**Background**

Carton makers need samples and short runs within the hour, without paying for a cutting die. They want a flatbed cutting plotter table for the sample room that cuts and creases board straight from a drawing. Some of them also rout rigid board now and then, with a router that they already own.

**Goals**

- Cut and crease in one job without changing tools, each over 1800 x 2500 mm, in board up to 10 mm thick.
- Hold full and part sheets flat with nothing standing on the work area.
- Pass over sheets that curl up by 40 mm.
- Move at 0.8 m/s on both long axes, reached within 100 mm. Cut outlines to ±0.3 mm.
- Carry 5 kg on a tool position and 30 kg of sheet per square metre.
- Take the customer's 300 W, 48 V router (nose 26 mm, grip 32 mm) and remove its chips at the cut.
- Leave the table open for loading, yet stop before the moving head reaches a person who leans in.

**Constraints**

- 120 tables a year, at a works cost of 18,000 euros or less.
- Everything fits on a floor of 3.0 x 3.6 m under a 3.2 m ceiling, with the sheet 700 to 900 mm above the floor.
- No more than 650 kg.
- Single-phase 230 V, with 1100 W for drives and controls. Auxiliary units may use further sockets.
- Jobs arrive by RS-232 on a 25-pin socket.
- One shift a day in paper dust, on workshop floors that are not quite level.
- Electrical equipment to EN 60204-1.
- We are a machine builder with our own machining, sheet-metal, welding, painting and assembly shops. Our suppliers cover castings, forgings, gears, plastics, rubber, springs, extrusions, printed parts, electronics and standard drive parts.

## Design

## What the sheet and the head ask

Two tools sit side by side on one head, 100 mm apart. For both to cover 1800 mm, the carriage must travel 1900. The gantry travels 2500. I take 50 N of knife drag in board, and estimate 50 kg for the loaded gantry and 15 kg for the loaded carriage and head. Reaching 0.8 m/s in 100 mm takes 0.8²/(2 x 0.1) = 3.2 m/s².

Curled sheets decide the height of everything that passes over them. The tools lift 60 mm, and the carriage's lower rollers run 56 above the felt.

## Choices that set the layout

| Question | Taken | Rejected, and why |
|---|---|---|
| Hold-down | Suction through felt, in four zones | Clamps stand in the work area |
| Deck | Bonded hollow panels, 85 kg | Solid 25 mm aluminium plate: 5.23 m² x 67.5 = 353 kg, which breaks the mass limit |
| Gantry drive | One motor, cross shaft, a belt on each side | Two motors need a second servo and amplifier, which cost more |
| Beam | Closed box extrusion | An open channel twists far too much (below) |
| Blade drive | Moving-magnet coil on the tool's axis | A crank needs a motor beside the tool and a swivel to the turning blade |
| Chip hose | Hung from a mast | A 34 mm hose has no room in the rail |

The tracks lie on the outer faces of the side beams, below the deck's surface and under covers, so sheets and hands stay off them.

## A 2.07 m beam that stays level and square

The beam is 66 x 80 with 4 mm walls and a 6 mm roof and floor; I = 1.5 x 10⁶ mm⁴. With 150 N in the middle it sags 150 x 2070³/(48 x 69,000 x 1.5 x 10⁶) = 0.27 mm. The tools hang 222 ahead of its middle, and the twist adds about 0.1 at the tool. Cut open along one side, the same walls would be some 25 times softer in torsion and drop the tool 2 mm.

The cross shaft is a 25 x 3 tube, 1579 long. At 190 N a side it winds up by 0.08 mm at the belt; a solid 15 mm shaft would give 0.43. The stub shafts bring the difference between the sides to 0.13. Slackening one clamp coupling squares the beam.

Grooved rollers guide the gantry on the console side. Plain ones float on the wall side and take up errors of gauge.

## A deck that stays flat under suction

Each panel has a 3 mm upper skin, 25 mm tube ribs at 150 pitch and a 1.5 mm lower skin. At the blower's 160 mbar the upper skin dips 0.06 mm over the 125 mm between ribs; at 1.5 mm thick it would dip 0.5. Twenty-four threaded adjusters level the panels on four bearers. A full sheet load sinks the bearers 0.3 mm and the cross members 0.2. The blade ends its stroke 1 mm deep in the 3 mm felt, which leaves 0.4 for the felt's squeeze under suction, to be tested.

## A blade that turns while it oscillates

The blade strokes 1 mm at 140 Hz. Its 0.145 kg then needs 0.145 x 0.0005 x 880² = 56 N, more than the coil's 40 N. Two 56 N/mm springs carry that inertia: √(112,000/0.145)/2π = 140 Hz. The coil's force is left for the cut. The coil stands still while its round plunger turns with the blade. A sprung shoe holds the sheet down round the cut.

## Force needed and force given

| Axis | Needed | Given (rated / peak) | From |
|---|---|---|---|
| Gantry | 50 x 3.2 + 50 = 210 N | 380 / 900 N | 400 W servo, 7.5:1 in two belt stages |
| Carriage | 15 x 3.2 + 50 = 98 N | 155 / 400 N | 200 W servo, 7.5:1 |
| Lifts | 78 N, slide and payload | 140 / 350 N; brake 220 N | 90 W servo, 4 mm ball screw |
| Tool turn | 50 N x 3 mm = 0.15 N m | 0.38 / 1 N m | 90 W servo, 4:1 belt |

Both long axes reach 3000/7.5 x 150 mm = 60 m/min, or 1 m/s. The gantry's lay shaft has an overhung pinion, so it runs in two 6202 bearings 45 mm apart.

At peak braking the gantry's second belt pulls 900 x 23.9/38.2 = 563 N, and the stop hangs on it. A belt 20 wide is rated at 560; this one is 25 wide and carries 560 x 25/20 = 700 N.

## Stopping short of a leaning person

Light barriers look across the table ahead of and behind the beam. From 1 m/s the gantry needs 12 mm of reaction and 30 of braking, which takes 50 x 16.7 = 833 N of the drive's 900. The mass is estimated and the motor's rotor adds to it, so this has to be reworked with weighed parts. The front barrier leads the tools by 49. Sprung feelers at the beam's corners open the same stop circuit. A safety relay runs that circuit without the controller. Rubber buffers end both travels.

## Cables and hoses

Five lanes of 3 mm flat cable run in a link-free chain inside the console-side rail. Its R18 loop is 51 high and has 56.5 of room; R28 would need 71. Two flat cables roll in a trough on top of the beam to the head.

The mast is a 50 mm tube and serves as the extraction pipe. With the knife lowered at the farthest corner, the hose's end lies √(1.64² + 1.40²) = 2.2 m from the mast's tip, and the hose is 2.4 m. It cools the knife's coil, or clears the router's chips through a clamped-on hood.

## Materials and processes at 120 a year

| Pieces | Material | Process, and what it asks |
|---|---|---|
| Trestles, bearers | Steel S235 | Sawn tube and laser-cut plate, jig-drilled, welded |
| Side beams, beam, end covers | Aluminium 6063-T6 | Extruded, with screw pads in the section; a 0.3 mm land is ground or milled true under each track |
| Truck, carriage and head plates | Aluminium 6061-T6 | Laser-cut, then drilled and reamed |
| Spindle blocks, lift mounts | Aluminium 6061-T6 | Milled |
| Deck skins | Aluminium 5052-H32 | Laser-cut, the suction holes drilled; bonded to the ribs |
| Side covers; cabinet | Steel DC01; galvanised DX51D | Laser-cut; straight bends |
| Drive shafts | Steel C45 | Machined, ground at the bearings |
| Knife nose; knife rod | Phosphor bronze; 7075-T6 | Turned; ground and hard anodised |
| Corner caps (480 a year), head cover | ABS | Moulded, with 1° and 0.5° of draft |
| Console housing, beam end caps, chip hood | PA12 | Laser-sintered, so they need no mould |

Motors, amplifiers, tracks, rollers, belts, ball screws, valves, blower and extractor are bought.

## Assembly and service

The trestles stand first, then side beams and tracks, cross shaft and deck. The gantry is built on the bench and rolls on from the open end; the energy chain is drawn in there too, and that end is closed. Belts, head, cabinet, console and mast follow, then the side covers; blower and extractor are set down last. The felt is taped and peels off when worn. The long belts are tensioned by screws, the short ones in slots.

## Check against the brief

| Target | Verdict |
|---|---|
| 1800 x 2500 for both tools | Met: 1900 - 100 = 1800, and 2500 of travel |
| Board of 10 mm | Knife's reach met: the shoe allows 16. Creasing force to be tested against the lift's 140 N |
| Part sheets, nothing on the work area | Work area clear. Part sheets not shown to hold: a bare zone's 468 holes pass the blower's 145 m³/h at some 13 mbar, so they need masking or smaller zones; holding force to be tested |
| Curl of 40 mm | Met: 56, or 46 under the router's bit |
| 0.8 m/s within 100 mm | Met for knife and creasing on the estimated masses: 1 m/s, and 0.8 within 50 mm. Missed for routing, which is held to 0.1 m/s until the light curtains are in |
| ±0.3 mm | To be tested; shaft wind-up alone takes 0.13 at the gantry's rated force. At 3.2 m/s² the long belts stretch up to 105/226 = 0.46, so outlines need a lower acceleration or a correction by the controller, to be worked out before release |
| 5 kg on a tool; 30 kg/m² | Met: 78 N on a lift rated at 140; a full load sinks the deck 0.5 mm |
| Router and chips | Fit met, with bores of 26 and 32. Chips to be tested: at the farthest corner the hose's end lies 2.3 m from the mast's tip, so the hose is almost taut and a longer one has to be tried. The router's axis lies 56 further forward, so its area shifts |
| Stop before contact | Missed for a hand held above or below the barriers' single beams, which lie 65 to 69 over the felt. At their height, knife and creasing: 42 against 49 for a still hand, to be tested; missed for one that reaches in, which at 2 m/s moves 2000 x 0.072 = 144 in the 12 + 60 ms of the stop; router: missed at full speed. Before release, safety light curtains must guard every side from which a person can lean in, and stop all drives. Their distance from the head has to be worked out with the hand's own speed included, inside the 3.0 x 3.6 m, and they add to the works cost |
| Floor, ceiling, sheet height | Floor to be checked once the light curtains are placed: 2.62 x 3.20 m without them. Ceiling and sheet height met: 2.85 m, 790 mm |
| 650 kg | Estimated at 500 to 570; to be weighed |
| 230 V, 1100 W | Draw to be tested; the supplies can deliver 1108 W, and draw their losses on top, so the drives' joint load must be capped |
| RS-232, 25-pin socket | Met by a D-sub 25 on the cabinet |
| One shift in paper dust | To be tested; the cabinet's open 8 mm air holes need a filter |
| Floor not quite level | Met up to 8 mm either way: each leg stands on an M16 levelling foot |
| EN 60204-1 | To be tested; the black stop button must become a red, latching emergency stop on yellow |
| 18,000 euros | Not costed, which is due before release; served by the single gantry motor, bent covers and sintered housings |

Weak spots:

- The set screw in the router's holder reaches to 2 mm behind the front barrier, so the controller holds all moves of a routing job to 0.1 m/s, where the stop takes 1.2 + 0.3 = 1.5 mm; that spares only a hand that is still, and is to be tested. The safety relay doesn't watch this limit, so if the controller fails, the router can move at 1 m/s. The light curtains must be placed for that speed.
- The covers are the tracks' only seal; if dust gets past them, the trucks need wipers.
- The model doesn't have the light curtains yet: it still shows the barriers' single beams.

design.py (build123d, millimetres) builds the pieces and their assembly, and ends with product, the parts list, where each made piece names the folder of its shop programs. Its other words: bodies: what moves as one, the first standing still; joins: how the copies of a body hold; joints: a tree, each at 0 in the pose drawn; couples: gears, screws, belts and cables; springs: their two ends; cables: drawn only; order: each copy with the way it comes from, and how far; show: about six seconds of the product at work; beside: lies by the product; slings: cloth or cord fast to two bodies; carries: the load of its use; yearly: how many are made in a year; spec: the ratings, loads, sizes and flows of such a product; drives: what moves each axis; tools: tool points with their payload; tolerances: datums, sizes and fits that matter, by piece. Part 1 of 7:

FILE: design.py
"""Flatbed cutting plotter, work area 1800 x 2500, with an oscillating knife and a creasing tool.

x runs across the table, y along it toward the console. The machine's X axis (gantry) moves along y, its Y axis (carriage) along x.
"""
import math
from collections import namedtuple
from contextlib import contextmanager

from build123d import *


# ---------------------------------------------------------------- sizes
# Table
HALF_W, HALF_L = 1200, 1500  # over the side covers
RAIL_X, DECK_Y = 1050, 1440  # inner face of the rails, end of the deck
DECK_X, DECK_Z, FRAME_Z = 912, 787, 610
MAT_T, MAT_X, MAT_SHORT = 3, RAIL_X - 1, 90  # the felt runs up to the blue strips, and stops short of the console end

# Trestles
LEG, LEG_WALL, LEG_R, LEG_FOOT = 120, 4, 8, 8
LEG_X, TRESTLE_Y = 1003, (-1218, 1062)
WINDOW_W, WINDOW_Z, WINDOW_R = 88, 175, 20
LEG_VENTS, VENT_D = ((0, 123), (0, 269), (35, 467)), 6
FOOT_Z, FOOT_W, FOOT_T, FOOT_SHIM = 98, 100, 25, 2
CROSS_H, CROSS_WALL, CROSS_R, CROSS_RELIEF = 100, 3, 6, 12
TOP_T, TOP_W, SADDLE_L, SADDLE_W, SADDLE_PITCH = 8, 112, 160, 200, 164

# Side beams, tracks and deck
SIDE_W, SIDE_H, SIDE_WALL, SIDE_SKIN = RAIL_X - DECK_X, DECK_Z - FRAME_Z, 8, 4
SIDE_PAD_W, SIDE_PAD_H, SIDE_PORT, TRACK_PAD_T, TRACK_PAD_H = 22, 19, 20, 13, 56
BOLT_X = (DECK_X + SIDE_PAD_W / 2, RAIL_X - SIDE_PAD_W / 2)
TRACK_Z, X_TRACK_Y, X_TRACK_L, Y_TRACK_L = 700, -25, 2780, 2050
TRACK_H, TRACK_ROD, TRACK_ROD_H, TRACK_SPAN, TRACK_PITCH, TRACK_SINK = 34, 10, 25, 42, 250, 13  # roller guideway, size 52
TRACK_HOLE, TRACK_WASHER = (11, 19), (8.4, 16, 1.6)  # the guideway's holes and counterbores; ISO 7089 washers
SEAT_W, SEAT_STOCK = 44, 0.3  # the extrusions carry a land this wide and high, which is machined off true for the track
ROLLER_D, ROLLER_W, ROLLER_OFF, ROLLER_SEAT, ROLLER_STUD, ROLLER_PILOT = 35, 16, 20.65, 11, 25, 12  # track roller 5201 for a 10 rod
BEARER, BEARER_WALL, BEARER_L, KEY_HOLE, STUD_SLEEVE_D, STUD_SLEEVE_WALL = 80, 2, 2720, 16, 18, 2.5
SKIN_TOP, SKIN_LOW, RIB, RIB_WALL, RIB_PITCH, RIB_L = 3, 1.5, 25, 2, 150, 1240
PANEL_Z, PANEL_GAP = DECK_Z - SKIN_TOP - RIB - SKIN_LOW, 1  # the gap lies all round each panel
BEARER_X = [s * DECK_X / 2 + t * RIB_PITCH for s in (-1, 1) for t in (-1, 1)]
SUCTION_D, SUCTION_PITCH, SUCTION_COLS, SUCTION_ROWS = 2, 50, 18, 26
ADJUSTER_Y, STUD_L, PAD_D, PAD_H = (160, 720, 1310), 160, 40, 16
PORT, PORT_D, HOSE_D, SPIGOT_L, SPIGOT_FLANGE = (75, 290), 32, 38, 35, 60
MANIFOLD_L, MANIFOLD_WALL, VALVE, VALVE_BARB = 1320, 6, (70, 50, 60), 30
OUTLET_X, OUTLET_D, OUTLET_HOSE, OUTLET_FLANGE = 150, 54, 60, 76  # for the blower's 60 hose
PLUG_CAP = 4

# Covers
SHEET, SHEET_R = 1.5, 2
COVER_LOW, COVER_TOP, COVER_LIP, COVER_RETURN, COVER_R = 595, 850, 10, 12, 4  # the radius is the inside one
COVER_SCREW_Y, COVER_SCREW_Z = (-1400, -700, 0, 700, 1245), (620, 704)
STRIP_LOW, STRIP_TOP, STRIP_FLANGE, STRIP_SCREW_Z, STRIP_PITCH = 769, 822, 14, 777, 450
STRIP_SCREW_Y, STRIP_FLOAT = [k * STRIP_PITCH for k in range(-3, 4)], 4  # all its screws but the middle one lie in slots
BRACKET_T, BRACKET_Z, BRACKET_W, BRACKET_LEG_W, BRACKET_IN, BRACKET_OUT = 5, 597, 70, 32, 65, 124
BRACKET_SCREWS = ((-25, 650), (25, 621))
STAY_T, STAY_Y, STAY_BASE, STAY_LEG_X, STAY_LEDGE, STAY_SCREW_X = 8, 14, 630, 1166, (754, 765), (1075, 1150)  # a rib on each bracket reaches round the truck
COVER_RAIL_X, COVER_RAIL_Z, COVER_RAIL_KEY = 1102, COVER_TOP - SHEET - RIB / 2, 10  # a tube on the ribs carries the cover's top
BEAD_X, BEAD_W, BEAD_T, BEAD_L = 1056, 20, 3, 2 * HALF_L - 10  # a flat along the slot stiffens its edge
FLOOR_X, FLOOR_T, FLOOR_SCREW_X = (1051, 1186), 2, (1075, 1165)  # a sheet keeps fingers out of each rail from below
LEAD_ENTRY, BAND_ENTRY, BAND_SLOT = (-1117, 900), (-1172, 860), (54, 14)  # where the sensors' leads and the flat cables come through it
TRAY_X, TRAY_W, TRAY_H, TRAY_WALL, TRAY_Y = -1133, 60, 25, 2, (-1394, 1275)  # a stock channel guides the energy chain over the whole travel
TRAY_BED, BAND_FEED_Y, BAND_CLAMP_Y = STAY_LEDGE[1] + TRAY_WALL, 1310, 1240  # the flat cables come in at the tray's end
CHAIN_W, CHAIN_H, CHAIN_ROOM, CHAIN_R, CHAIN_PITCH, CHAIN_BAR = 47, 15, (40, 10), 18, 20, 8  # its upper run glides on the lower one
CHAIN_END_Y, CHAIN_LOOP_Y, CHAIN_BRACKET, CHAIN_SCREWS = 1190, -620, 30, (9, 23)
Clamp = namedtuple("Clamp", "name length width height gap pitch screw")
FLAT_W, FLAT_T = 8, 3  # the flat cables that travel; the head's signal ribbon is twice as wide
BAND_CLAMP, RIBBON_CLAMP = Clamp("Cable clamp", 54, 12, 8, 5 * FLAT_W + 1, 47, "M3x16"), Clamp("Ribbon clamp", 42, 10, 7, 3 * FLAT_W + 1, 34, "M4x12")
CORNER_T, CORNER_X, CORNER_Z = 10, (785, 1192), (606, 786)
PORTS = [(x, z) for x in (DECK_X + SIDE_PORT / 2, RAIL_X - SIDE_PORT / 2) for z in (FRAME_Z + 10, DECK_Z - 11)]
NOSE_D, NOSE_R, NOSE_CHIN, NOSE_WALL, NOSE_SCREW_X, NOSE_SCREW_Z = 92, 58, 42, 2.5, 800, (640, 745)
CAP_W, CAP_D, CAP_LOW, CAP_TOP, CAP_DROP, CAP_R, CAP_WALL, CAP_DRAFT = 156, 70, 591, 854, 26, 5, 3, 1
CAP_X = RAIL_X + CAP_W / 2 - 4
CAP_BOSS_Z, CAP_BOSS_D, CAP_STANDOFF, INSERT = (650, 776), 13, 90, (7, 10)
X_BUFFER, BUFFER_Z = (30, 40, 8, 10), 768  # diameter, length, stud and its length; the pair stops the gantry from 1000 mm/s in 16
Y_BUFFER, Y_BUFFER_Y, Y_BUFFER_Z = (17, 16, 4, 6), 77, (922, 945)  # a pair stops the loaded carriage in 6

# Belts and shafts
Tooth = namedtuple("Tooth", "name pitch width land back depth root tip face flange hub")
HTD5 = Tooth("HTD 5M", 5, 15, 0.57, 1.17, 2.06, 3.0, 1.8, 17, 1.5, 8)
GT5_WIDE = Tooth("GT 5M", 5, 25, 0.57, 1.3, 1.93, 3.0, 1.8, 27, 1.5, 7)  # bears 700 N; the gantry's second stage pulls 238, and 563 at its peak
GT5 = Tooth("GT 5M", 5, 12, 0.57, 1.3, 1.93, 3.0, 1.8, 13, 1, 7)  # bears 336 N; the carriage's second stage pulls 129, and 333 at its peak
GT3 = Tooth("GT 3M", 3, 9, 0.38, 0.9, 1.14, 1.8, 1.1, 10, 1, 7)
GT2 = Tooth("GT2", 2, 6, 0.25, 0.38, 0.7, 1.2, 0.6, 7, 1, 7)
SHAFT_D, SHAFT_Y, X_BELT_X, STUB_X = 15, 1395, 1140, (790, 1188)
TUBE_D, TUBE_WALL, COUPLING_D, COUPLING_L = 25, 3, 42, 50
OUTBOARD_X, OUTBOARD_T, OUTBOARD_Y, OUTBOARD_H, OUTBOARD_PITCH = 1154, 10, 1368, 84, 30  # a bearing outside each drive pulley
UNIT_L, UNIT_W, UNIT_T, UNIT_H, UNIT_PITCH, UNIT_RING = 80, 41, 11, 17, 63, (22, 24)  # self-aligning flange bearing UFL002
B6902, B6202, B6805, B306 = (15, 28, 7, 19.2), (15, 35, 11, 21.4), (25, 37, 7, 28.8), (6, 17, 9, 10)  # bore, outside, width, inner ring's outside
SEAT_GRIP, DOWEL_GRIP = 0.01, 0.02  # an M7 bore is this much under its bearing and a k5 seat this much over; a dowel's hole is reamed this much under
HOUSING_D, HOUSING_L, HOUSING_FLANGE, HOUSING_T, HOUSING_PCD = 34, 26, 52, 4, 43
Housing = namedtuple("Housing", "name bearing size d length flange pcd")
HOUSING = Housing("Bearing housing", "Bearing 6902", B6902, HOUSING_D, HOUSING_L, HOUSING_FLANGE, HOUSING_PCD)
LAY_HOUSING = Housing("X lay housing", "Bearing 6202", B6202, 42, 52, 60, 51)  # the gantry's pinion is overhung, so its bearings are larger and further apart
COLLAR_D, COLLAR_L, FLAT_L = 28, 11, 8
HUBS = {5: 14, 8: 18, 10: 22, 14: 26, 15: 28, 25: 33}  # a pulley's hub by its bore
KEYWAYS, KEY_START = {8: (2, 1.2, 1), 10: (3, 1.8, 1.4), 14: (5, 3, 2.3), 15: (5, 3, 2.3)}, 2  # DIN 6885 by shaft: width, depth in the shaft and in the hub
TENSION = 4  # travel of the slots that tension a belt
CLIP_15, CLIP_25 = (14.3, 1, 2.2, 3.6), (23.9, 1.2, 3, 4.4)  # DIN 471: groove, thickness, breadth, height of the lugs
GEAR_X, GEAR_T, GEAR_Y, GEAR_H, GEAR_POSTS, GEAR_POST_D, GEAR_POST_WALL = -823, 8, (1105, 1348), 100, (1118, 1332), 14, 3.5
GEAR_GUARD_Y = 1435
X_STAGE_X = (-841, -874)  # planes of the first and second belt
X_MOTOR, X_MOTOR_L, X_MOTOR_FLANGE, X_MOTOR_PILOT, X_MOTOR_PCD, X_MOTOR_SHAFT, X_MOTOR_REACH = 60, 160, 7, 50, 70, 14, 30  # 60 servo frame
PINION_BORE = 10
IDLER_L, FORK_W, FORK_H, FORK_NOSE, FORK_BASE, FORK_THREAD, FORK_SINK = 23, 48, 28, 15, 11, 25, 5
FORK_GAP = 16  # behind the fork: its lock nuts leave 10.8 to draw the belt, which needs 2 for 225 N
CLAMP_L, CLAMP_W, CLAMP_T, CLAMP_PITCH, CLAMP_SQUEEZE = 40, 40, 6, 28, 0.3

# Gantry; y is measured from the middle of the beam
GANTRY_Y, GANTRY_RANGE = 45, (-1380, 1120)
PLATE_T, TRUCK_Y, TRUCK_LOW, TRUCK_NOSE, ROLLER_Y = 12, (-18, 240), 640, (278, 750), (15, 215)
TRUCK_X = RAIL_X + TRACK_ROD_H + ROLLER_SEAT
TRUCK_WINDOW, X_CLAMP_Y, X_ARM_H = ((132, 192), (798, 818)), 165, 24
BAND_ARM, BAND_ARM_Y, BAND_ARM_Z = (63, 60, 10), (70, 122), TRAY_BED + 2 * CHAIN_R  # carries the chain's moving end and, behind it, the cables' clamp
BRIDGE_Z, BRIDGE_T, BRIDGE_SCREW_Y, UPRIGHT_SCREW_Y = 826, 10, (5, 65, 205, 228), (-75, 0, 75)
BEAM_X, BEAM_W, BEAM_LOW, BEAM_TOP = 1035, 66, 865, 945
BEAM_WALL, BEAM_ROOF, BEAM_BOSS, BEAM_PAD = 4, 6, 14, 20
BEAM_SCREW_Z = (921, 938)  # the four screws at each end lie behind the guard block
BEAM_Z = (BEAM_LOW + BEAM_TOP) / 2
HOOD_W, HOOD_LOW, HOOD_TOP, HOOD_T, HOOD_R, HOOD_X = 200, 950, 1007, 2, 8, 1021
UPRIGHT_W, UPRIGHT_TOP, HOOD_SCREW, END_CAP_SCREW_Y = 180, 985, (1005, 60), 80
GUARD_T, GUARD_L, GUARD_H, GUARD_R, GUARD_Z, GUARD_SCREW, GUARD_HOLE = 26, 214, 70, 8, 947, (78, 962), 12
FEELER_X, FEELER_STROKE, GUARD_BUSH = 16, 50, (8, 12, 12, 4)  # from the block's back; the bush's outside and length, its collar and that one's length
GUARD_ROOM, GUARD_CHANNEL, GUARD_COLLAR, GUARD_LEAD, GUARD_LEAD_D = (10, 88), 17, (12, 8), (60, 934), 6  # inside the block lie each feeler's spring, collar and switch
GUARD_WAYS = (64, 6.3, 3.5)  # between the bores from both ends, the pins' tips run in slots
FEELER_SWITCH, FEELER_SWITCH_AT, FEELER_SWITCH_PITCH = (20, 10, 6.4), (75, -13.5), 9.5
Spring = namedtuple("Spring", "wire outer coils free fitted")
FEELER_SPRING = Spring(0.7, 8.5, 19, 85, GUARD_ROOM[1] - GUARD_ROOM[0] - GUARD_COLLAR[1])  # 4 N at rest, 18 pushed home
ROD_D, ROD_PITCH, ROD_PIN, ROD_SEAT, ROD_Y, ROD_Z, BALL_D = 6, 25, 120, 10, 178, (856, 1042), 18
SLEEVE_W, SLEEVE_L, SLEEVE_H, SLEEVE_R, SLEEVE_OFF = 16, 24, 62, 4, 5
ARM_T, ARM_SCREWS, ARM_SINK, BARRIER, BARRIER_PITCH, BARRIER_Y = 12, ((-45, 844), (25, 844)), 3, (14, 32, 14), 20, ((-179, 852), (304, 848))
ARM_KNEE, ARM_LUG, ARM_LUG_SCREWS = 212, (242, 858), (221, 234)  # the front barrier's holder lies against the knee, under the lug
ARM_OUTLINE = [(-200, 836, 3), (-30, 836, 3), (-30, 829, 3), (30, 829, 6), (58, 812, 4), (ARM_KNEE, 812, 3), (ARM_KNEE, BARRIER_Y[1][1]), (ARM_LUG[0], BARRIER_Y[1][1]), (*ARM_LUG, 3),
               (204, ARM_LUG[1], 3), (192, 828, 3), (118, 828, 3), (112, 844, 3), (68, 844, 3), (62, 856, 3), (40, 856, 3), (36, BARRIER_Y[0][1], 3), (-200, BARRIER_Y[0][1], 3)]
BARRIER_HOLDER = [(ARM_KNEE, 816), (232, 816, 3), (240, 829, 3), (322, 829, 3), (322, BARRIER_Y[1][1], 2), (ARM_KNEE, BARRIER_Y[1][1])]
Y_PULLEY_X, Y_BELT_Z, Y_STAGE_Z, Y_GEAR_Y = -1003, 982, (985, 964.5), -65
Y_MOTOR_D, Y_MOTOR_L, Y_MOTOR_Z, Y_MOTOR_PILOT, Y_MOTOR_PCD, Y_MOTOR_SHAFT, Y_PLATE_T = 60, 68, 965, 22, 40, 8, 6
Y_SCREW_X, Y_SCREW_Y, Y_TENSION_Z = 15, -13, 953
SLIDE_X, SLIDE_W, SLIDE_TAIL, SLIDE_SCREW, SLIDE_THREAD = (-48, -14, 25), 40, 12, (-34, 11), 15  # its screws lie clear of the idler, between the belt's runs
SLIDE_TRAVEL = (-2, 6)  # the belt needs 1.3 for 200 N
CASE_X, CASE_Z, CASE_STANDOFF, CASE_SCREWS = (-1034, -848), (874, 944), 65, ((-968, 890), (-968, 912), (-968, 938))
SENSOR, SENSOR_PITCH, SENSOR_GAP, X_TARGET, Y_TARGET_Z = (27, 10, 6), 12, 2, (65, 667), 939  # a sensor at each end of a long axis sees a screw's head
NIP_GUARD, NIP_SCREW_Z, NIP_SCREW_PITCH = (46, (933, 992)), 939, 16  # keeps fingers from where the Y belt runs onto its pulleys
RIBBON_X, RIBBON_END, RIBBON_Y = -35, -50, -4  # where the head's ribbons are clamped on the carriage and on the beam
RIBBON_GUIDES, RIBBON_GUIDE, RIBBON_GUIDE_WALL = {"Ribbon duct": 720, "Ribbon trough": 960}, (30, 28), 1.2  # the ribbons lie in the first and roll in the second
RIBBON_CROSS_X = (-842, 926)  # past their ends the two sensors' leads cross the beam
GANTRY_BOARD, GANTRY_BOARD_AT, GANTRY_BOARD_OFF = (56, 60), (-1003, 905), 10
GANTRY_SOCKETS = {"head": (0, 24), "encoders": (3, 14), "gantry": (-12, 4), "reference": (8, 4), "limit": (20, 4), "safety": (-3, -5), "front emitter": (12, -5), "rear emitter": (21, -5),
                  "front receiver": (-21, -14), "rear receiver": (-8, -14), "console feelers": (-12, -24), "wall feelers": (12, -24)}

# Carriage and head; x is measured from the middle of the head
HEAD_X, HEAD_RANGE = -913, (-950, 950)
CARRIAGE_Y = BEAM_W / 2 + TRACK_ROD_H + ROLLER_SEAT
CARRIAGE_W, CARRIAGE_Z, ROLLER_X = 136, (848, 992), 50
SPACER, SPACER_SCREWS, HEAD_SCREW_PITCH, PIN, PIN_X, PIN_PLAY = (64, 50), (44, 32), 34, (8, 50), 22, 0.03  # two dowels clock the head on the carriage
HEAD_Y, HEAD_T, HEAD_Z, HEAD_TAPER = 110, 10, (862, 1148), (80, 876)
SHELL_W, SHELL_Y, SHELL_Z, SHELL_WALL, SHELL_R, FLUTE_R, SHELL_SCREW_Z = 190, (104, 192), (1040, 1155), 2.5, 5, 38, (1052, 1090, 1132)
SHELL_DRAFT, SHELL_PLAY, SHELL_SEAM = math.tan(math.radians(0.5)), 0.1, (126, 1.2, 0.5)
HEAD_FACE = HEAD_Y + HEAD_T
PLUG, PLUG_Z, PLUG_WINDOW = (100, 14, 24), 1024, (24, 14)
POINTER_D, POINTER_Z, POINTER_TIP, POINTER_RING, POINTER_STEM, HOLDER_Z = 22, (962, 1046), 22, 32, 8, (985, 1005)
HEAD_BOARD, HEAD_BOARD_AT, HEAD_BOARD_OFF, BOARD_T, BOARD_INSET, BOARD_HOLE = (56, 80), (24, 1106), 30, 1.6, 4.5, 3.2
HEAD_SOCKETS = {"power": (0, 30), "knife lift": (-19.5, 15), "knife turn": (-6.5, 15), "crease turn": (6.5, 15), "crease lift": (19.5, 15),
                "knife lift encoder": (-19, 3), "knife turn encoder": (-10, -5), "crease turn encoder": (10, -5), "crease lift encoder": (19, 3), "ribbon": (0, -16),
                "knife lift sensor": (-21, -12), "crease lift sensor": (21, -12), "knife turn sensor": (-21, -25), "crease turn sensor": (21, -25),
                "knife brake": (5, -25), "crease brake": (12, -25), "pointer": (12, -35)}

# Tool module; x is measured from the tool's axis
TOOL_X, TOOL_Y, LIFT = 50, 222, 60
GUIDE_X, GUIDE_Z, GUIDE_L, GUIDE_PITCH, GUIDE_H, GUIDE_HOLES = -20, 885, 175, 25, 13, 20  # miniature rail 12
GUIDE_AT = (975, 1025)  # two runners bear 290 N m of tilt and 76 of roll; a tool that snags asks 45 and 39
LIFT_PLATE_X, LIFT_PLATE_T, LIFT_PLATE_TOP = (-42, 4), 8, 1047
BLOCK_Y, BLOCK_Z, BLOCK_H, BLOCK_W, BLOCK_R = HEAD_FACE + GUIDE_H + LIFT_PLATE_T, 955, 40, 84, 33
BLOCK_TOP, BLOCK_LIP, PILOT_L = BLOCK_Z + BLOCK_H, 2, 2
BLOCK_SCREWS = [(x, z) for x in (-37.5, -1) for z in (963, 987)]
ROUTER_SEAT_R, ROUTER_THREAD = 23, 11  # under its nose the block takes the router's holder
SCREW_AT, SCREW_D, SCREW_LEAD, SCREW_LOW, NUT_D, NUT_L, NUT_FLANGE, NUT_PCD = (23, 153), 8, 4, 896, 16, 20, (29, 18, 4), 23
MOUNT_Z, MOUNT_W, MOUNT_FRONT, MOUNT_BACK, MOUNT_ARMS = (1012, 1062), 36, 19, 14, (14, 8)
RETAINER, RETAINER_PITCH, LIFT_TARGET = (34, 20, 2), 25, (-1, 1030)
STOP_PAST, STOP_W, STOP_T, STOP_PITCH = 1, 34, 14, 20  # a foot stops the slide this far past its travel, and carries the brake
STOP_Z = BLOCK_Z - LIFT - STOP_PAST - STOP_T
BRAKE_D, BRAKE_H, BRAKE_PCD, BRAKE_DISC = 32, 14, 27, (20, 5)  # holds 220 N on the screw; slide and payload weigh 78
SERVO_D, SERVO_L, SERVO_SHAFT, SERVO_FLANGE, SERVO_HOLES, SERVO_PCD, SERVO_PILOT = 35, 85, 5, 38, 30, 26, 16
X_SERVO, Y_SERVO = (X_MOTOR, X_MOTOR_L, X_MOTOR_PILOT, X_MOTOR_SHAFT), (Y_MOTOR_D, Y_MOTOR_L, Y_MOTOR_PILOT, Y_MOTOR_SHAFT)
TOOL_SERVO, ARMATURE_END = (SERVO_D, SERVO_L, SERVO_PILOT, SERVO_SHAFT), 12
TURN_SERVO = (SERVO_D, SERVO_L, 12, SERVO_SHAFT)
TURN_MOTOR_X, TURN_FLOOR, TURN_BELT_Z, TURN_TENSION = -20, 8, 937.5, 3
SPRING_D, SPRING_WIRE, SPRING_Z, SPRING_FREE, SPRING_COILS = 13, 1.1, (1054, 1139), 68, 46
QUILL_Z, QUILL_FLANGE, TOOL_BORE, TOOL_SCREW_Z = 905, (28, 3), 16, 918
TOOL_PIN, TOOL_PIN_AT = (3, 6), (5.3, 2.5)  # on each shank, for a notch in the quill's mouth
RING_D, RING_H, SOCKET_D, SOCKET_H, SOCKET_NECK, SOCKET_BORE, SOCKET_PCD, SOCKET_RINGS = 62, 8, 66, 58, (46, 15), 20, 54, (12, 28)
CAP_BORE = 33  # takes the socket's pilot, which keeps the oscillator in line with the quill
SOCKET_TOP = BLOCK_TOP + RING_H + SOCKET_H
KNOB_D, KNOB_H, DRIVE_D, DRIVE_H, DRIVE_FLOOR = 25, 20, 50, 84, 9
COIL_D, COIL_H, COIL_END, COIL_BOSS, COIL_GALLERY, COIL_FLUTE, PLUNGER_D = 40, 50, 6, (19, 3), (34, 6), (6, 2.5), 18
DRIVE_VENT, LID_WAYS, LID_WAIST, LID_MOUTH = 5, (5, 24), (11, 4), 30  # the extractor draws cooling air past the coil's flutes and through the lid
TUNING_SPRING = Spring(2.4, 15, 3, 18.5, 16.5)  # two of 56 N/mm tune the blade's 0.145 kg to 140 Hz
THRUST, TUNING_NUT, TAIL_D, ROD_BUSH = (8, 16, 5), (15, 4, 4), 6, (12, 12)
COIL_PLUG, COIL_PLUG_AT = (10, 14, 8), (112.5, 52)  # diameter, length and shank; its angle and height on the body, over one of the coil's flutes
STROKE, OVERTRAVEL = 1, 1  # the blade rests at mid-stroke; its stroke ends this far into the felt, and this far short of each stop
LID_T, CUFF_BORE, CUFF_D, CUFF_H, CLIP_Z = 6, 34, 44, 36, (9, 21)
CUFF_NECK, CUFF_RISE, CUFF_R, CUFF_BEND, CUFF_GRIP = 40, 70, 90, 37, 15  # it leans toward the mast, and grips this much of the hose
NOSE_BODY, TOOL_SHANK, KNIFE_ROD_D, KNIFE_ROD_Z, KNIFE_PIN_Z, BLADE_D = (26, 25), 32, 10, (868, SOCKET_TOP + DRIVE_FLOOR + STROKE / 2 + OVERTRAVEL), 892, 6
KNIFE_PIN, KNIFE_PIN_OUT, KEYWAY_LEAD, BLADE_SHANK = (3, 10), 1.5, 6, 10
COIL_TOP = SOCKET_TOP + DRIVE_FLOOR + COIL_H
TUNING_Z = COIL_TOP + THRUST[2] + TUNING_SPRING.fitted  # the underside of the nut between the two springs
LID_SEAT = TUNING_Z + TUNING_NUT[1] + TUNING_SPRING.fitted + THRUST[2]
CREASE_D, CREASE_L, CREASE_BITE, WHEEL_D, WHEEL_W, WHEEL_PIN, WHEEL_BUSH = 20, 46, 0.5, 30, 6, 4, (8, 4)
TIP_Z = DECK_Z + MAT_T + LIFT
WHEEL_Z = TIP_Z - CREASE_BITE + WHEEL_D / 2
SHOE_D, SHOE_Z, SHOE_FLOOR, SHOE_MOUTH, SHOE_TRAVEL, SHOE_SCREW_Z = 31, (TIP_Z - STROKE, 897), 3, 12, 17, 890  # it covers the blade and holds the sheet down
SHOE_SPRING = Spring(1.2, 20, 4, 40, QUILL_Z - NOSE_BODY[1] - SHOE_Z[0] - SHOE_FLOOR)  # 9.5 to 23 N

# Console
POST_X, POST_W, POST_T, POST_WALL, POST_R = -1118, 120, 40, 2, 4
POST_Y, POST_Z, POST_END = 1620, (526, 957), 1200
POST_LEADS = (22, -30)  # of the keypad and the stop switch, across the tube
HANGER_W, HANGER_T, HANGER_TOP, HANGER_SCREW_Z, BOSS_D, BOSS_Y = 100, 8, 634, 620, 20, COVER_SCREW_Y[-1] - 18
DESK_W, DESK_FRONT, DESK_L, DESK_T, DESK_SLOPE, DESK_WALL, DESK_SPIGOT = 122, 44, 262, 44, 17, 3, 25
DESK_PLAY = 0.9  # of the printed housing in the column and round the keypad plate
KEYPAD, KEYPAD_LEDGE, KEY, KEY_BOARD, KEY_BOARD_Y, KEY_BOARD_DEEP, KEY_SWITCH_H = (106, 242), 4, 11, (96, 170), -21, 9, 5.3  # the plungers hang 0.3 over tact switches 6 x 6 x 5
KEYS = ([(x, 48) for x in (-30, -10, 10, 30)] + [(s * x, y) for s in (-1, 1) for x in (9, 23, 37) for y in (25, 7, -11, -29)]
        + [(0, -58), (-18, -74), (0, -74), (18, -74), (0, -90)])
KEY_SOCKETS, KEY_RESTS = {"console": (-30, -40), "display": (0, 78)}, [(0, y) for y in (55, 19, -22, -61)]  # on the board
LCD, LCD_VIEW, LCD_Y, LCD_HOLES = (94, 38), (76, 22), 90, (88, 32)
SWITCH, SWITCH_Z, SWITCH_HOLE = (46, 60), 896, 22

# Cabinet
SHELF_X, SHELF_Y, SHELF_TOP, SHELF_H, BAR, BAR_WALL = (-1122, -815), (238, 897), 150, 58, (60, 40), 5
CABINET_X, CABINET_Y, CABINET_H, CABINET_T, CABINET_LIP = (-1100, -835), (260, 800), 420, 2, 22
UNITS = {  # size along y, z and x, place in y and z
    "Drive supply": ((240, 115, 41), (410, 490)), "Logic supply": ((129, 97, 30), (620, 490)),
    "X amplifier": ((130, 100, 40), (360, 350)), "Y amplifier": ((130, 100, 40), (520, 350)),
    "Tool amplifier": ((160, 100, 40), (380, 225)), "Safety relay": ((45, 100, 90), (680, 350)), "Brake chopper": ((50, 100, 40), (620, 350)),
    "Spindle converter": ((60, 100, 40), (500, 225))}
MAIN_BOARD, MAIN_BOARD_AT, MAIN_BOARD_OFF = (160, 100), (620, 225), 10
MAIN_SOCKETS = {"supply": (16, 38), "relay": (-55, 38), "serial": (-68, -10), "X amplifier": (68, 28), "Y amplifier": (68, 8), "Tool amplifier": (68, -12),
                "sensor": (10, -38), "gantry": (-20, -38), "limit": (-40, -38), "console": (-55, -38), **{f"valve {k}": (58 - 11 * k, -38) for k in range(4)},
                "blower": (-38, 38), "extractor": (-27, 38), "router": (-16, 38)}
FAN, FAN_T, FAN_HOLES, FAN_AT, INLET_AT, SERIAL_AT = 80, 25, 71.5, (-900, 490), (-960, 225), (-1060, 215)
PANEL_FLANGE, FLANGE_SCREW, VENT_HOLE, VENT_PITCH, INLET_CUT, SERIAL_CUT = 22, 14, 8, 12, (27.5, 47.5), (11, 40)
INLET_FLANGE, INLET_BEHIND, INLET_MOUTH, INLET_OFF, ROCKER, MAINS_PLUG_L = (50, 51.5, 3), 24, (24, 16, 14), 13.5, (19, 13, 6), 50  # IEC 60320 C14 and C13
EARTH_Y, EARTH_Z, DOOR_EARTH, PANEL_EARTH, FRAME_EARTH_Y, LUG_T, LUG_L, LOCK_T = 750, (200, 290), (700, 258), (50, 416), 950, 0.8, 12, 0.5
GROMMETS, GROMMET_D, BAND_EXIT = [(-1050, 330), (-985, 400), (-985, 330)], 25, (-1050, 400)

# Mast
MAST_X, MAST_Y, MAST_D, MAST_WALL, MAST_FOOT = 1362, 55, 50, 2, 590
MAST_RISE, MAST_LEAN, MAST_R, MAST_REACH, MAST_TIP = 1235, 47, 160, 1225, 40
MAST_SLOPE = (MAST_REACH - 2 * MAST_R) / math.sin(math.radians(MAST_LEAN))
MAST_ARM, MAST_ARM_WALL, MAST_ARM_X, MAST_PAD_W, MAST_PAD_PITCH = (80, 40), 3, (915, 1410), 140, 112
MAST_TIP_AT = (MAST_X - MAST_REACH, MAST_Y, MAST_FOOT + MAST_RISE + MAST_SLOPE * math.cos(math.radians(MAST_LEAN)) - MAST_TIP)
MAST_CUFF, ROUTER_LEAD, TIE_Z, TIE_ALONG, TIE = (57, 25, 30), 9, (900, 1580, 1760), (0.2, 0.5, 0.8), (5, 1.2)  # the cuff's outside, and its length on the mast and on the hose
MAST_STUB, MAST_PLAY, MAST_BUSH = 70, 0.4, 30  # the mast is the suction pipe: it passes through its arm to the extractor's cuff, and a bush in its tip holds the hose
HOSE_BORE, HOSE_PITCH, HOSE_RIB = 27, 15, 2
HOSE_WAVE = ((0, 0), (0.2, 0), (0.5, HOSE_RIB), (0.7, HOSE_RIB))  # one corrugation: share of the pitch, and depth
HOSE_WAY = [(-792, 266, 1310), (-750, 263, 1291), (-645, 252, 1165), (-548, 236, 1072), (-445, 205, 1035), (-343, 170, 1066), (-250, 140, 1160), (-83, 100, 1450), (5, 82, 1700), (62, 70, 2000),
            (105, 60, 2330)]
HOOD_AT, PEG_H = (1285, MAST_Y, MAST_FOOT), 56  # the router's chip hood is parked on a peg on the mast's arm
SPINDLE_NOSE, CHIP_CUP, CHIP_COLLAR, CHIP_WALL, CHIP_DUCT, CHIP_EAR = 26, (44, 36), (34, 16), 2.5, (52, 18, 30, 92), (24, 14, 2)  # duct: offset, height, bend, top; ear: screw, width, slit
PARK_Z, PARK_T, PARK_W, PARK_OFF, PARK_D, PARK_RING, PARK_EAR, PARK_SCREW = (1465, 1242), 16, 76, 56, 32, 46, 20, 32

# Blower and extractor
BLOWER_AT, BLOWER_INLET, BLOWER_STARTER = (640, 120, 0), (-115, 0, 240), (60, 230, 310)  # it stands on the floor under the deck, and has its own mains cord
EXTRACTOR_AT, EXTRACTOR_TURN, EXTRACTOR_D, EXTRACTOR_H, EXTRACTOR_INLET = (1080, 330, 0), -45, 300, 400, (185, 0, 270)  # likewise

# ---------------------------------------------------------------- modelling aids
X, Y, Z = Vector(1, 0, 0), Vector(0, 1, 0), Vector(0, 0, 1)
SIDES = (-1, 1)
UP = (Align.CENTER, Align.CENTER, Align.MIN)
DOWN = (Align.CENTER, Align.CENTER, Align.MAX)
PITCH = {2: 0.4, 2.5: 0.45, 3: 0.5, 4: 0.7, 5: 0.8, 6: 1, 8: 1.25, 10: 1.5, 12: 1.75, 16: 2}  # ISO 261 coarse
CLEAR = {2: 2.4, 2.5: 2.9, 3: 3.4, 4: 4.5, 5: 5.5, 6: 6.6, 8: 9, 10: 11, 12: 13.5}  # ISO 273 medium
TAP_DRILL = {2: 1.6, 2.5: 2.05, 3: 2.5, 4: 3.3, 5: 4.2, 6: 5, 8: 6.8, 10: 8.5, 12: 10.2, 16: 14}
CAP_HEAD = {2: 3.8, 2.5: 4.5, 3: 5.5, 4: 7, 5: 8.5, 6: 10, 8: 13}  # ISO 4762
BUTTON_HEAD = {2.5: 4.7, 3: 5.7, 4: 7.6, 5: 9.5, 6: 10.5, 8: 14, 10: 17.5}  # ISO 7380
NUT = {3: (5.5, 2.4), 4: (7, 3.2), 5: (8, 4.7), 6: (10, 5.2), 8: (13, 6.8), 10: (16, 8.4), 12: (18, 10.8), 16: (24, 14.8)}  # ISO 4032: across flats, height
HEX_HEAD = {6: 4}  # ISO 4017: height
CLINCH = {4: (5.4, 0.9, 7.9, 2), 10: (14, 2.2, 17.4, 7.5)}  # self-clinching nuts: shank and its length, body and its height


def stand(at, axis, x=None):
    """A place whose z points along axis."""
    return Location(Plane(Vector(at), x_dir=x or (Y if abs(axis.X) > 0.9 else X), z_dir=axis))


def half_turn(side):
    return Rot(0, 0, 0 if side > 0 else 180)


def ring_of(count, diameter, start=0):
    turns = [math.radians(start + k * 360 / count) for k in range(count)]
    return [(diameter / 2 * math.cos(t), diameter / 2 * math.sin(t)) for t in turns]


def grid_of(width, height):
    return [(s * width / 2, t * height / 2) for s in SIDES for t in SIDES]


def board_holes(size):
    """A screw in each corner of a board, and two more in the middle of a wide one."""
    width, height = [v - 2 * BOARD_INSET for v in size]
    return grid_of(width, height) + ([(0, s * height / 2) for s in SIDES] if width > 120 else [])


def about(size, middle=0):
    return middle - size / 2, middle + size / 2


def oblong(width, height, radius=0, middle=(0, 0)):
    return rectangle(about(width, middle[0]), about(height, middle[1]), radius)


def slot(width, middle, travel=TENSION):
    """A slot along u in which a belt is tensioned."""
    return oblong(width + travel, width, width / 2, middle)


def rectangle(xs, ys, radius=0):
    return [(xs[0], ys[0], radius), (xs[1], ys[0], radius), (xs[1], ys[1], radius), (xs[0], ys[1], radius)]


def contour(corners):
    """A closed wire through corners (u, v) or (u, v, radius); a negative radius is a chamfer."""
    points, edges, ends = [Vector(c[0], c[1]) for c in corners], [], []
    for k, corner in enumerate(corners):
        here, radius = points[k], corner[2] if len(corner) > 2 else 0
        back, on = (points[k - 1] - here).normalized(), (points[(k + 1) % len(points)] - here).normalized()
        half = math.radians(back.get_angle(on)) / 2
        reach = radius / math.tan(half) if radius > 0 else -radius
        ends.append((here + back * reach, here + on * reach))
        if radius < 0:
            edges.append(Edge.make_line(*ends[-1]))
        elif radius:
            edges.append(Edge.make_three_point_arc(ends[-1][0], here + (back + on).normalized() * (radius / math.sin(half) - radius), ends[-1][1]))
    edges += [Edge.make_line(a[1], b[0]) for a, b in zip(ends, ends[1:] + ends[:1]) if (a[1] - b[0]).length > 1e-6]
    return Wire(edges)


def profile(plane, outline, *holes):
    """A sketch on a plane, from lists of corners."""
    face = Face(contour(outline), [contour(h) for h in holes])
    return plane * (face if face.normal_at().Z > 0 else -face)


def folded(line, thickness, radius):
    """The section of a bent sheet, which lies to the left of line."""
    points = [Vector(*p) for p in line]
    lefts = [Z.cross((b - a).normalized()) for a, b in zip(points, points[1:])]
    near, far = [], []
    for k, point in enumerate(points):
        a, b = lefts[max(k - 1, 0)], lefts[min(k, len(lefts) - 1)]
        across, turn = point + (a + b) * (thickness / (1 + a.dot(b))), a.cross(b).Z
        radii = (0, 0) if abs(turn) < 1e-6 else (radius + thickness, radius) if turn > 0 else (radius, radius + thickness)
        near.append((point.X, point.Y, radii[0]))
        far.append((across.X, across.Y, radii[1]))
    return near + far[::-1]


def turned(corners, mode=Mode.ADD):
    """Revolves corners (radius, z) about z."""
    revolve(profile(Plane.XZ, corners), Axis.Z, mode=mode)


def along_x(outline, span, *holes, mode=Mode.ADD):
    """Extrudes corners (y, z) over a span of x."""
    extrude(profile(Plane.YZ.offset(span[0]), outline, *holes), span[1] - span[0], dir=X, mode=mode)


def along_y(outline, span, *holes, mode=Mode.ADD):
    """Extrudes corners (x, z) over a span of y."""
    extrude(profile(Plane.XZ.offset(-span[0]), outline, *holes), span[1] - span[0], dir=Y, mode=mode)


def along_z(outline, span, *holes, mode=Mode.ADD):
    """Extrudes corners (x, y) over a span of z."""
    extrude(profile(Plane.XY.offset(span[0]), outline, *holes), span[1] - span[0], dir=Z, mode=mode)


def block(xs, ys, zs, mode=Mode.ADD):
    with Locations((sum(xs) / 2, sum(ys) / 2, sum(zs) / 2)):
        Box(abs(xs[1] - xs[0]), abs(ys[1] - ys[0]), abs(zs[1] - zs[0]), mode=mode)


def rounds(points, way, diameter, length, mode=Mode.ADD):
    with Locations(*[stand(p, way) for p in points]):
        Cylinder(diameter / 2, length, align=UP, mode=mode)


def bore(points, way, diameter, depth):
    rounds(points, way, diameter, depth, Mode.SUBTRACT)


def box_tube(along, width, height, wall, radius, span):
    along(oblong(width, height, radius), span, oblong(width - 2 * wall, height - 2 * wall, max(radius - wall, 0)))


def sleeve(inside, outside, span, edge=0):
    """A ring about z, with its four edges chamfered by edge."""
    turned(rectangle((inside / 2, outside / 2), span, -edge))


def hexagon(across_flats, z, height, mode=Mode.ADD):
    extrude(profile(Plane.XY.offset(z), ring_of(6, across_flats / math.cos(math.pi / 6))), height, mode=mode)


def flat_depth(diameter):
    return 1 if diameter > 10 else 0.5


def flats(diameter, *spans):
    """Flats for set screws on a shaft along z; they face +x."""
    for span in spans:
        block((diameter / 2 - flat_depth(diameter), diameter), (-diameter, diameter), span, Mode.SUBTRACT)


class BeltDrive:
    """A toothed belt round two pulleys: the first at the origin, the second on +x."""

    def __init__(self, tooth, first, second, teeth):
        self.tooth, self.counts, self.teeth = tooth, (first, second), teeth
        self.radii = r1, r2 = [n * tooth.pitch / (2 * math.pi) for n in self.counts]
        self.span = teeth * tooth.pitch / 2
        for _ in range(30):
            self.lean = a = math.asin((r1 - r2) / self.span)
            self.span = (teeth * tooth.pitch - r1 * (math.pi + 2 * a) - r2 * (math.pi - 2 * a)) / (2 * math.cos(a))
        self.run = self.span * math.cos(self.lean)

    def point(self, s, h=0):
        """The point s along the belt, clockwise from the top of the first pulley, and h outside its pitch line."""
        (r1, r2), a, wrap = self.radii, self.lean, self.radii[1] * (math.pi - 2 * self.lean)
        if s < self.run:
            return (r1 + h) * math.sin(a) + s * math.cos(a), (r1 + h) * math.cos(a) - s * math.sin(a)
        if (s := s - self.run) < wrap:
            t = math.pi / 2 - a - s / r2
            return self.span + (r2 + h) * math.cos(t), (r2 + h) * math.sin(t)
        if (s := s - wrap) < self.run:
            return self.span + (r2 + h) * math.sin(a) - s * math.cos(a), -(r2 + h) * math.cos(a) - s * math.sin(a)
        t = a - math.pi / 2 - (s - self.run) / r1
        return (r1 + h) * math.cos(t), (r1 + h) * math.sin(t)

    def tooth_on(self, wheel):
        """Where a tooth of the belt lies on that pulley."""
        return self.point(((math.ceil(self.run / self.tooth.pitch) if wheel else self.teeth - 1) + 0.5) * self.tooth.pitch)


# Both long axes: 7.5 to 1 onto a 30-tooth pulley, so 3000 rpm gives 1000 mm/s
X_LONG, X_FIRST, X_SECOND = BeltDrive(HTD5, 30, 30, 1136), BeltDrive(HTD5, 50, 20, 85), BeltDrive(GT5_WIDE, 48, 16, 75)
Y_LONG, Y_FIRST, Y_SECOND = BeltDrive(HTD5, 30, 30, 832), BeltDrive(GT3, 60, 18, 80), BeltDrive(GT5, 36, 16, 62)
TURN = BeltDrive(GT2, 64, 16, 104)
PULLEY_R = X_LONG.radii[0]
CLAMP_FACE = PULLEY_R - HTD5.land  # the tips of a clamp plate's ridges, from the pulleys' axes
CLAMP_GROOVE = HTD5.land + HTD5.back - CLAMP_SQUEEZE
X_LAY_Y = SHAFT_Y - X_SECOND.span
X_MOTOR_Y = X_LAY_Y - X_FIRST.span
Y_LAY_X = Y_PULLEY_X + math.sqrt(Y_SECOND.span ** 2 - Y_GEAR_Y ** 2)
Y_MOTOR_X, Y_IDLER_X = Y_LAY_X + Y_FIRST.span, Y_PULLEY_X + Y_LONG.span
TURN_MOTOR_Y = TOOL_Y - math.sqrt(TURN.span ** 2 - TURN_MOTOR_X ** 2)
TURN_AWAY = Vector(TURN_MOTOR_X, TURN_MOTOR_Y - TOOL_Y).normalized()

# ---------------------------------------------------------------- copies, fastenings and steps of assembly
Series = namedtuple("Series", "standard d length head grip sink through into")
PLACES, BODIES, SERIES, PULLEYS, KEYSEATS, JOINS, STEPS = {}, {"frame": []}, [], {}, {}, [], [[]]
SCREW_NAMES = {"ISO4762": "Cap screw", "ISO7380": "Button screw", "ISO10642": "Countersunk screw", "ISO4026": "Set screw", "ISO4017": "Hexagon bolt", "TAPPING": "Tapping screw"}
SCREWS = {}


def place(piece, body, *places):
    """Adds copies of a piece to a body, and gives their names."""
    first = len(PLACES.setdefault(piece, []))
    PLACES[piece] += places
    names = [f"{piece}-{first + k + 1}" for k in range(len(places))]
    BODIES.setdefault(body, []).extend(names)
    return names


def put(names, way=None, travel=0, **more):
    """The next step of assembly."""
    STEPS[-1].append({"put": names, **({"from": list(way), "travel": travel} if way else {}), **more})
    return names


def join(kind, firsts, seconds):
    """Joins the copies in pairs; a single one is joined to all the others."""
    count = max(len(firsts), len(seconds))
    JOINS.extend([firsts[k % len(firsts)], seconds[k % len(seconds)], kind] for k in range(count))


@contextmanager
def bench(group):
    """What is put in here is built aside first."""
    STEPS.append([])
    yield ["@" + group]
    steps = STEPS.pop()
    STEPS[-1].append({"group": group, "steps": steps})


def series(standard, d, length, heads, grip, through, into, sink=0):
    SERIES.extend(Series(standard, d, length, head, grip, sink, through, into) for head in heads)


def fasten(screw, body, frame, points, way, grip, through, into, sink=0, travel=0, path=None):
    """Screws with their heads at points and their shanks along way: grip through some pieces, then into a tapped one. Each piece takes its holes from here.

    All that ride on the gantry or turn with a shaft are set with medium thread-locker, and those in the manifold with thread sealant.
    """
    standard, size = screw.split()
    d, length = (float(v) for v in size.lstrip("M").split("x"))
    heads = [frame * stand(p, -way) for p in points]
    series(standard, d, length, heads, grip, through, into, sink)
    name = f"{SCREW_NAMES[standard]} {size}"
    SCREWS[name] = (screw, d, length)
    screws = place(name, body, *heads)
    return put(screws, path=path) if path else put(screws, Plane(heads[0]).z_dir, travel or length + sink + 2)


def bolt(screw, frame, points, way, grip, through, path=None):
    """Screws through clearance holes, with a nut on each."""
    size = screw.split()[1].split("x")[0]
    fasten(screw, "frame", frame, points, way, grip, through, None)
    seats = [frame * stand(Vector(*p) + way * grip, way) for p in points]
    put(place("Nut " + size, "frame", *seats), *([] if path else [Plane(seats[0]).z_dir, 8]), **({"path": path} if path else {}))


def clinch(piece, hole, seats, sheet, thickness, flush=False):
    """Self-clinching parts at seats on a sheet's face. Nuts come from this side; flush studs and standoffs come through from the other."""
    series("CLINCH", hole, thickness, seats, thickness, [sheet[0].rsplit("-", 1)[0]], None)
    names = place(piece, "frame", *[seat * Pos(0, 0, -thickness * flush) for seat in seats])
    join("press", put(names, Plane(seats[0]).z_dir * (-1 if flush else 1), 15 if flush else 5), sheet)


def keyseats(piece):
    """Cuts a shaft's keyseats; they face +x."""
    for z, diameter, length in sorted(KEYSEATS[piece]):
        width, depth, _ = KEYWAYS[diameter]
        along_x(oblong(width, length, width / 2, (0, z)), (diameter / 2 - depth, diameter), mode=Mode.SUBTRACT)


def holes_of(piece, box):
    """The screws that meet any copy of a piece, each with its head's place in the piece."""
    found = {}
    for copy in PLACES[piece]:
        for s in SERIES:
            if piece == s.into or piece in s.through:
                at = Plane(copy.inverse() * s.head)
                a, b = at.origin, at.origin - at.z_dir * s.length
                if all(min(p, q) < high + 0.01 and max(p, q) > low - 0.01 for p, q, low, high in zip(a, b, box.min, box.max)):
                    found.setdefault(tuple(round(v, 2) + 0 for v in (*a, *at.z_dir)), (s, at))
    return list(found.values())


def thread_end(s):
    """How far the thread runs from the screw's head."""
    return s.length + (1 if s.standard in ("ISO4026", "TAPPING") else 2 * PITCH[s.d])


def threads_of(piece):
    """The tapped holes of a bought piece."""
    found = {}
    for s in SERIES:
        if s.into == piece:
            mouth = s.head * Pos(0, 0, s.sink if s.standard == "ISO4026" else -s.grip)
            copy = min(PLACES[piece], key=lambda at: (at.position - mouth.position).length).inverse()
            ends = [[round(v, 2) + 0 for v in (copy * at).position] for at in (mouth, s.head * Pos(0, 0, -thread_end(s)))]
            found[str(ends)] = {"male": False, "d": s.d, "pitch": PITCH[s.d], "from": ends[0], "to": ends[1]}
    return list(found.values())


def screw_holes(part, piece):
    """Cuts a piece's clearance holes, counterbores, countersinks and tapped holes."""
    for s, at in holes_of(piece, part.part.bounding_box()):
        r = s.d / 2
        if piece != s.into:
            wide, deep = r if s.standard == "CLINCH" else CLEAR.get(s.d, s.d + 0.5) / 2, -s.grip - 0.01
            if s.standard == "ISO10642":
                wall = [(1.12 * s.d + 0.1, 0), (wide, wide - 1.12 * s.d - 0.1), (wide, deep)]
            elif s.sink:
                seat = math.ceil((CAP_HEAD if s.standard == "ISO4762" else BUTTON_HEAD)[s.d] + 0.4) / 2
                wall = [(seat, s.sink), (seat, 0), (wide, 0), (wide, deep)]
            else:
                wall = [(wide, 0), (wide, deep)]
        elif s.standard == "ISO4026":
            wall = [(r, s.sink + 1), (r, -thread_end(s))]
        elif s.standard == "TAPPING":
            wall = [(0.8 * r, -s.grip), (0.8 * r, -thread_end(s))]
        else:
            core, end = TAP_DRILL[s.d] / 2, -thread_end(s)
            wall = [(r, -s.grip + 0.5), (r, end), (core, end), (core, end - 2 * PITCH[s.d]), (0, end - 2 * PITCH[s.d] - 0.6 * core)]
        wall = [(0, wall[0][1]), *wall] + ([(0, wall[-1][1])] if wall[-1][0] else [])
        add(Solid.revolve(profile(Plane.XZ, wall), 360, Axis.Z).moved(at.location), mode=Mode.SUBTRACT)


# ---------------------------------------------------------------- layout, in the order of assembly
WORLD = Location()
GANTRY = Pos(0, GANTRY_Y, 0)
HEAD = GANTRY * Pos(HEAD_X, 0, 0)

TOOLS = {"knife": HEAD * Pos(TOOL_X, 0, 0), "crease": HEAD * Pos(-TOOL_X, 0, 0)}
CUFF_AT = TOOLS["knife"] * Pos(0, TOOL_Y, SOCKET_TOP + DRIVE_H + LID_T)
DESK = Pos(POST_X, POST_Y + 1, POST_Z[1])
KEYPAD_AT = Pos(0, 0, DESK_FRONT) * Rot(-DESK_SLOPE, 0, 0) * Pos(0, -DESK_L / 2, 0) * Rot(0, 0, 180)
ROLLER_Z = TRACK_SPAN / 2 + ROLLER_OFF
GEAR_POST_AT = [(y, t * (GEAR_H / 2 - 12)) for y in GEAR_POSTS for t in SIDES]
NAMED, SPRINGS = {}, []  # copies that joints, couples and drives refer to
# The belts are endless: each is slipped over its pulleys while one end of their shafts is free, and tensioned afterwards; the order says "wound"


def spot(frame, *point):
    return [round(v, 3) for v in (frame * Pos(*point)).position]


def stud(piece, body, at, d, length, into, travel=None):
    """A bought part that is screwed in by its own stud."""
    series("STUD", d, length, [at], 0, (), into)
    return put(place(piece, body, at), Plane(at).z_dir, travel or length + 2)


def set_screw(screw, body, axis_at, seat, outside, into):
    """A radial set screw along the x of axis_at, with its tip at the radius seat."""
    top = seat + float(screw.split("x")[1])
    fasten(screw, body, axis_at, [(top, 0, 0)], -X, 0, (), into, sink=max(outside - top, 0))


def pulley(piece, body, belt, belt_at, wheel, hub, key, bore_d, travel, shaft=None, key_l=0):
    """A pulley in a belt's plane, its hub toward hub and its set screw toward key. It comes from travel along its axis.

    On a shaft that is named it has a key, on which the set screw bears; on the small motors and the quills the screw bears on a flat.
    """
    tooth, count, seat = belt.tooth, belt.counts[wheel], bore_d / 2 - flat_depth(bore_d)
    at = stand((belt_at * Pos(wheel * belt.span, 0, 0)).position + hub * (tooth.hub + tooth.flange + tooth.face / 2), -hub, key)
    groove = (at.inverse() * belt_at * Pos(*belt.tooth_on(wheel), 0)).position
    PULLEYS.setdefault(piece, (tooth, count, bore_d, bool(shaft), math.degrees(math.atan2(groove.Y, groove.X))))
    if shaft:
        (width, depth, _), (kind, number) = KEYWAYS[bore_d], shaft[0].rsplit("-", 1)
        floor, seat = at * Pos(bore_d / 2 - depth, 0, KEY_START + key_l / 2), bore_d / 2 - depth + width
        KEYSEATS.setdefault(kind, set()).add((round((PLACES[kind][int(number) - 1].inverse() * floor).position.Z, 2), bore_d, key_l))
        join("press", put(place(f"Key {width}x{key_l}", body, floor), key, 6), shaft)
    names = put(place(piece, body, at), travel.normalized(), travel.length)
    if bore_d == B6805[0]:  # a cap screw, whose head the turn sensor sees
        fasten("ISO4762 M3x10", body, at, [(seat + 10, 0, tooth.hub / 2)], -X, seat + 10 - HUBS[bore_d] / 2, (), piece)
    else:
        set_screw("ISO4026 M3x4", body, at * Pos(0, 0, tooth.hub / 2), seat, HUBS[bore_d] / 2, piece)
    return names[0]


def bearing(kind, outer_body, inner_body, at, way, housing, travel=12):
    """Both rings of a ball bearing, pressed into a housing; gives the inner one."""
    outer, inner = place(kind + " outer ring", outer_body, at), place(kind + " inner ring", inner_body, at)
    put(outer + inner, way, travel)
    join("press", outer, housing)
    return inner


def bearing_housing(body, shaft_body, at, into, shaft=None, travel=0, turn=0, kind=HOUSING):
    """A flanged housing with one bearing, or with two and the shaft that they carry; gives the shaft or the inner ring."""
    out, front, through = Plane(at).z_dir, at * Pos(0, 0, HOUSING_T - kind.size[2]), kind.length + 74
    with bench(f"{kind.name.lower()} {len(PLACES.get(kind.name, [])) + 1}") as unit:
        housing = put(place(kind.name, body, at * Rot(0, 0, turn)))
        if shaft:
            with bench(shaft.lower()) as spindle:  # each bearing is pressed on while the shaft stands on its head
                names, rear = put(place(shaft, shaft_body, at)), at * Pos(0, 0, -kind.length)
                outer, inner = put(place(kind.bearing + " outer ring", body, rear) + place(kind.bearing + " inner ring", shaft_body, rear), out, through)
            put(spindle, -out, through)
            join("press", [outer], housing)
            join("press", [inner] + bearing(kind.bearing, body, shaft_body, front, out, housing, 80), names)
            join("snap", put(place("Circlip 15", shaft_body, at * Pos(0, 0, HOUSING_T)), out, 75), names)
        else:
            names = bearing(kind.bearing, body, shaft_body, front, out, housing)
    put(unit, out, travel or kind.length + 5)
    fasten("ISO7380 M4x10", body, at, [(x, y, HOUSING_T) for x, y in ring_of(3, kind.pcd, turn)], -Z, HOUSING_T, [kind.name], into)
    return names


def fit_shaft(piece, body, at, rings, travel):
    """A headed shaft, pressed through its bearings from behind and held by a circlip."""
    out = Plane(at).z_dir
    names = put(place(piece, body, at), -out, travel)
    join("press", rings, names)
    join("snap", put(place("Circlip 15", body, at * Pos(0, 0, HOUSING_T)), out, 75), names)
    return names


def track(piece, body, at, length, into):
    """Its holes leave 1.5 all round each screw, so that it is set straight before they are tightened."""
    names, floor, washer = put(place(piece, body, at), Plane(at).z_dir, 60), TRACK_H - TRACK_SINK, TRACK_WASHER[2]
    put(place("Washer M8", body, *[at * Pos(x, 0, floor) for x in track_holes(length)]), Plane(at).z_dir, TRACK_SINK + 2)
    fasten("ISO4762 M8x35", body, at, [(x, 0, floor + washer) for x in track_holes(length)], -Z, floor + washer, (), into, sink=TRACK_SINK - washer)
    return names


def track_holes(length):
    count = int((length - 50) // TRACK_PITCH) + 1
    return [(k - (count - 1) / 2) * TRACK_PITCH for k in range(count)]


def rollers(body, points, out, kinds=("Track roller", "Eccentric roller")):
    """Two centric rollers above the track and two eccentric ones below it, bolted through a plate."""
    for piece, up in zip(kinds, (1, -1)):
        seats = [stand(p + Z * (up * ROLLER_Z), out) for p in points]
        put(place(piece, body, *seats), -out, ROLLER_STUD + 2)
        put(place("Lock nut M10", body, *[seat * Pos(0, 0, PLATE_T) for seat in seats]), out, 16)


def sensor(body, at, into, screw="M3x8"):
    put(place("Reference sensor", body, at), Plane(at).z_dir, 20)
    fasten("ISO4762 " + screw, body, at, [(s * SENSOR_PITCH / 2, 0, SENSOR[2] - 3) for s in SIDES], -Z, SENSOR[2] - 3, ["Reference sensor"], into, sink=3)


def target(body, at, plate):
    """A screw behind a plate that runs on rollers; its head is set to the sensor's gap, and locked."""
    free = TRACK_ROD_H + ROLLER_SEAT - SENSOR[2] - SENSOR_GAP - 8
    put(place("Nut M8", body, at), Plane(at).z_dir, 12)
    fasten("ISO4762 M8x30", body, at, [(0, 0, free)], -Z, free, (), plate)


def cable_clamp(clamp, body, at, into):
    """Screwed into a solid piece, or bolted through the tray."""
    put(place(clamp.name, body, at), Plane(at).z_dir, 12)
    screw, points = "ISO7380 " + clamp.screw, [(s * clamp.pitch / 2, 0, clamp.height) for s in SIDES]
    if into == "Cable tray":
        bolt(screw, at, points, -Z, clamp.height + TRAY_WALL, [clamp.name, into])
    else:
        fasten(screw, body, at, points, -Z, clamp.height, [clamp.name], into)


def earth_stud(at, sheet, thickness, *turns):
    """A stud of its own in the bare galvanised sheet, with a ring terminal toward each of turns and a locked nut."""
    clinch("Earth stud", 4, [at], sheet, thickness, flush=True)
    for k, turn in enumerate(turns):
        put(place("Ring terminal", "frame", at * Pos(0, 0, k * LUG_T) * Rot(0, 0, turn)), Plane(at).z_dir, 10)
    put(place("Serrated washer", "frame", at * Pos(0, 0, len(turns) * LUG_T)), Plane(at).z_dir, 10)
    put(place("Nut M4", "frame", at * Pos(0, 0, len(turns) * LUG_T + LOCK_T)), Plane(at).z_dir, 10)


def belt_clamp(body, at, into):
    put(place("Belt clamp", body, at), Plane(at).z_dir, 12)
    fasten("ISO4762 M4x14", body, at, [(x, y, CLAMP_T) for x, y in grid_of(CLAMP_PITCH, CLAMP_PITCH)], -Z, CLAMP_T, ["Belt clamp"], into)


def coil_spring(piece, spring, bodies, at, way, travel):
    """A compression spring that stands on at, between two bodies."""
    names = put(place(piece, bodies[0], at), way, travel)
    SPRINGS.append({"copy": names[0], **{end: [body, spot(at, 0, 0, z)] for end, body, z in zip(("from", "to"), bodies, (0, spring.fitted))}})


def mount_board(piece, body, at, size, standoff):
    """A board whose underside lies at at, on its standoffs."""
    put(place(piece, body, at), Plane(at).z_dir, 30)
    fasten("ISO7380 M3x6", body, at, [(x, y, BOARD_T) for x, y in board_holes(size)], -Z, BOARD_T, [piece], standoff)


def side_beam(side):
    return "Wall side beam" if side > 0 else "Console side beam"


def rail_floor(side):
    return "Wall side floor" if side > 0 else "Console side floor"


def side_name(side):
    return "wall" if side > 0 else "console"


def feeler(side, end):
    return f"{side_name(side)} {'front' if side * end > 0 else 'rear'} feeler"


def guard_at(side):
    """The middle of a guard block, on the line of its feelers' pins."""
    return GANTRY * half_turn(side) * Pos(BEAM_X + PLATE_T + FEELER_X, 0, GUARD_Z)


def along_boom(share):
    """A place on the straight part of the mast's boom, with its x toward the router's lead."""
    lean = math.radians(MAST_LEAN)
    knee, way = Vector(MAST_X - MAST_R + MAST_R * math.cos(lean), MAST_Y, MAST_FOOT + MAST_RISE + MAST_R * math.sin(lean)), Vector(-math.sin(lean), 0, math.cos(lean))
    return stand(knee + way * (share * MAST_SLOPE), way, -Y)


def shell_half(z):
    """Half the width of the head's cover, which narrows with its draft."""
    return SHELL_W / 2 - (z - SHELL_Z[0]) * SHELL_DRAFT


def coil_plug_seat():
    """On the oscillator's body, looking outward."""
    return Rot(0, 0, COIL_PLUG_AT[0]) * stand((DRIVE_D / 2, 0, COIL_PLUG_AT[1]), X)
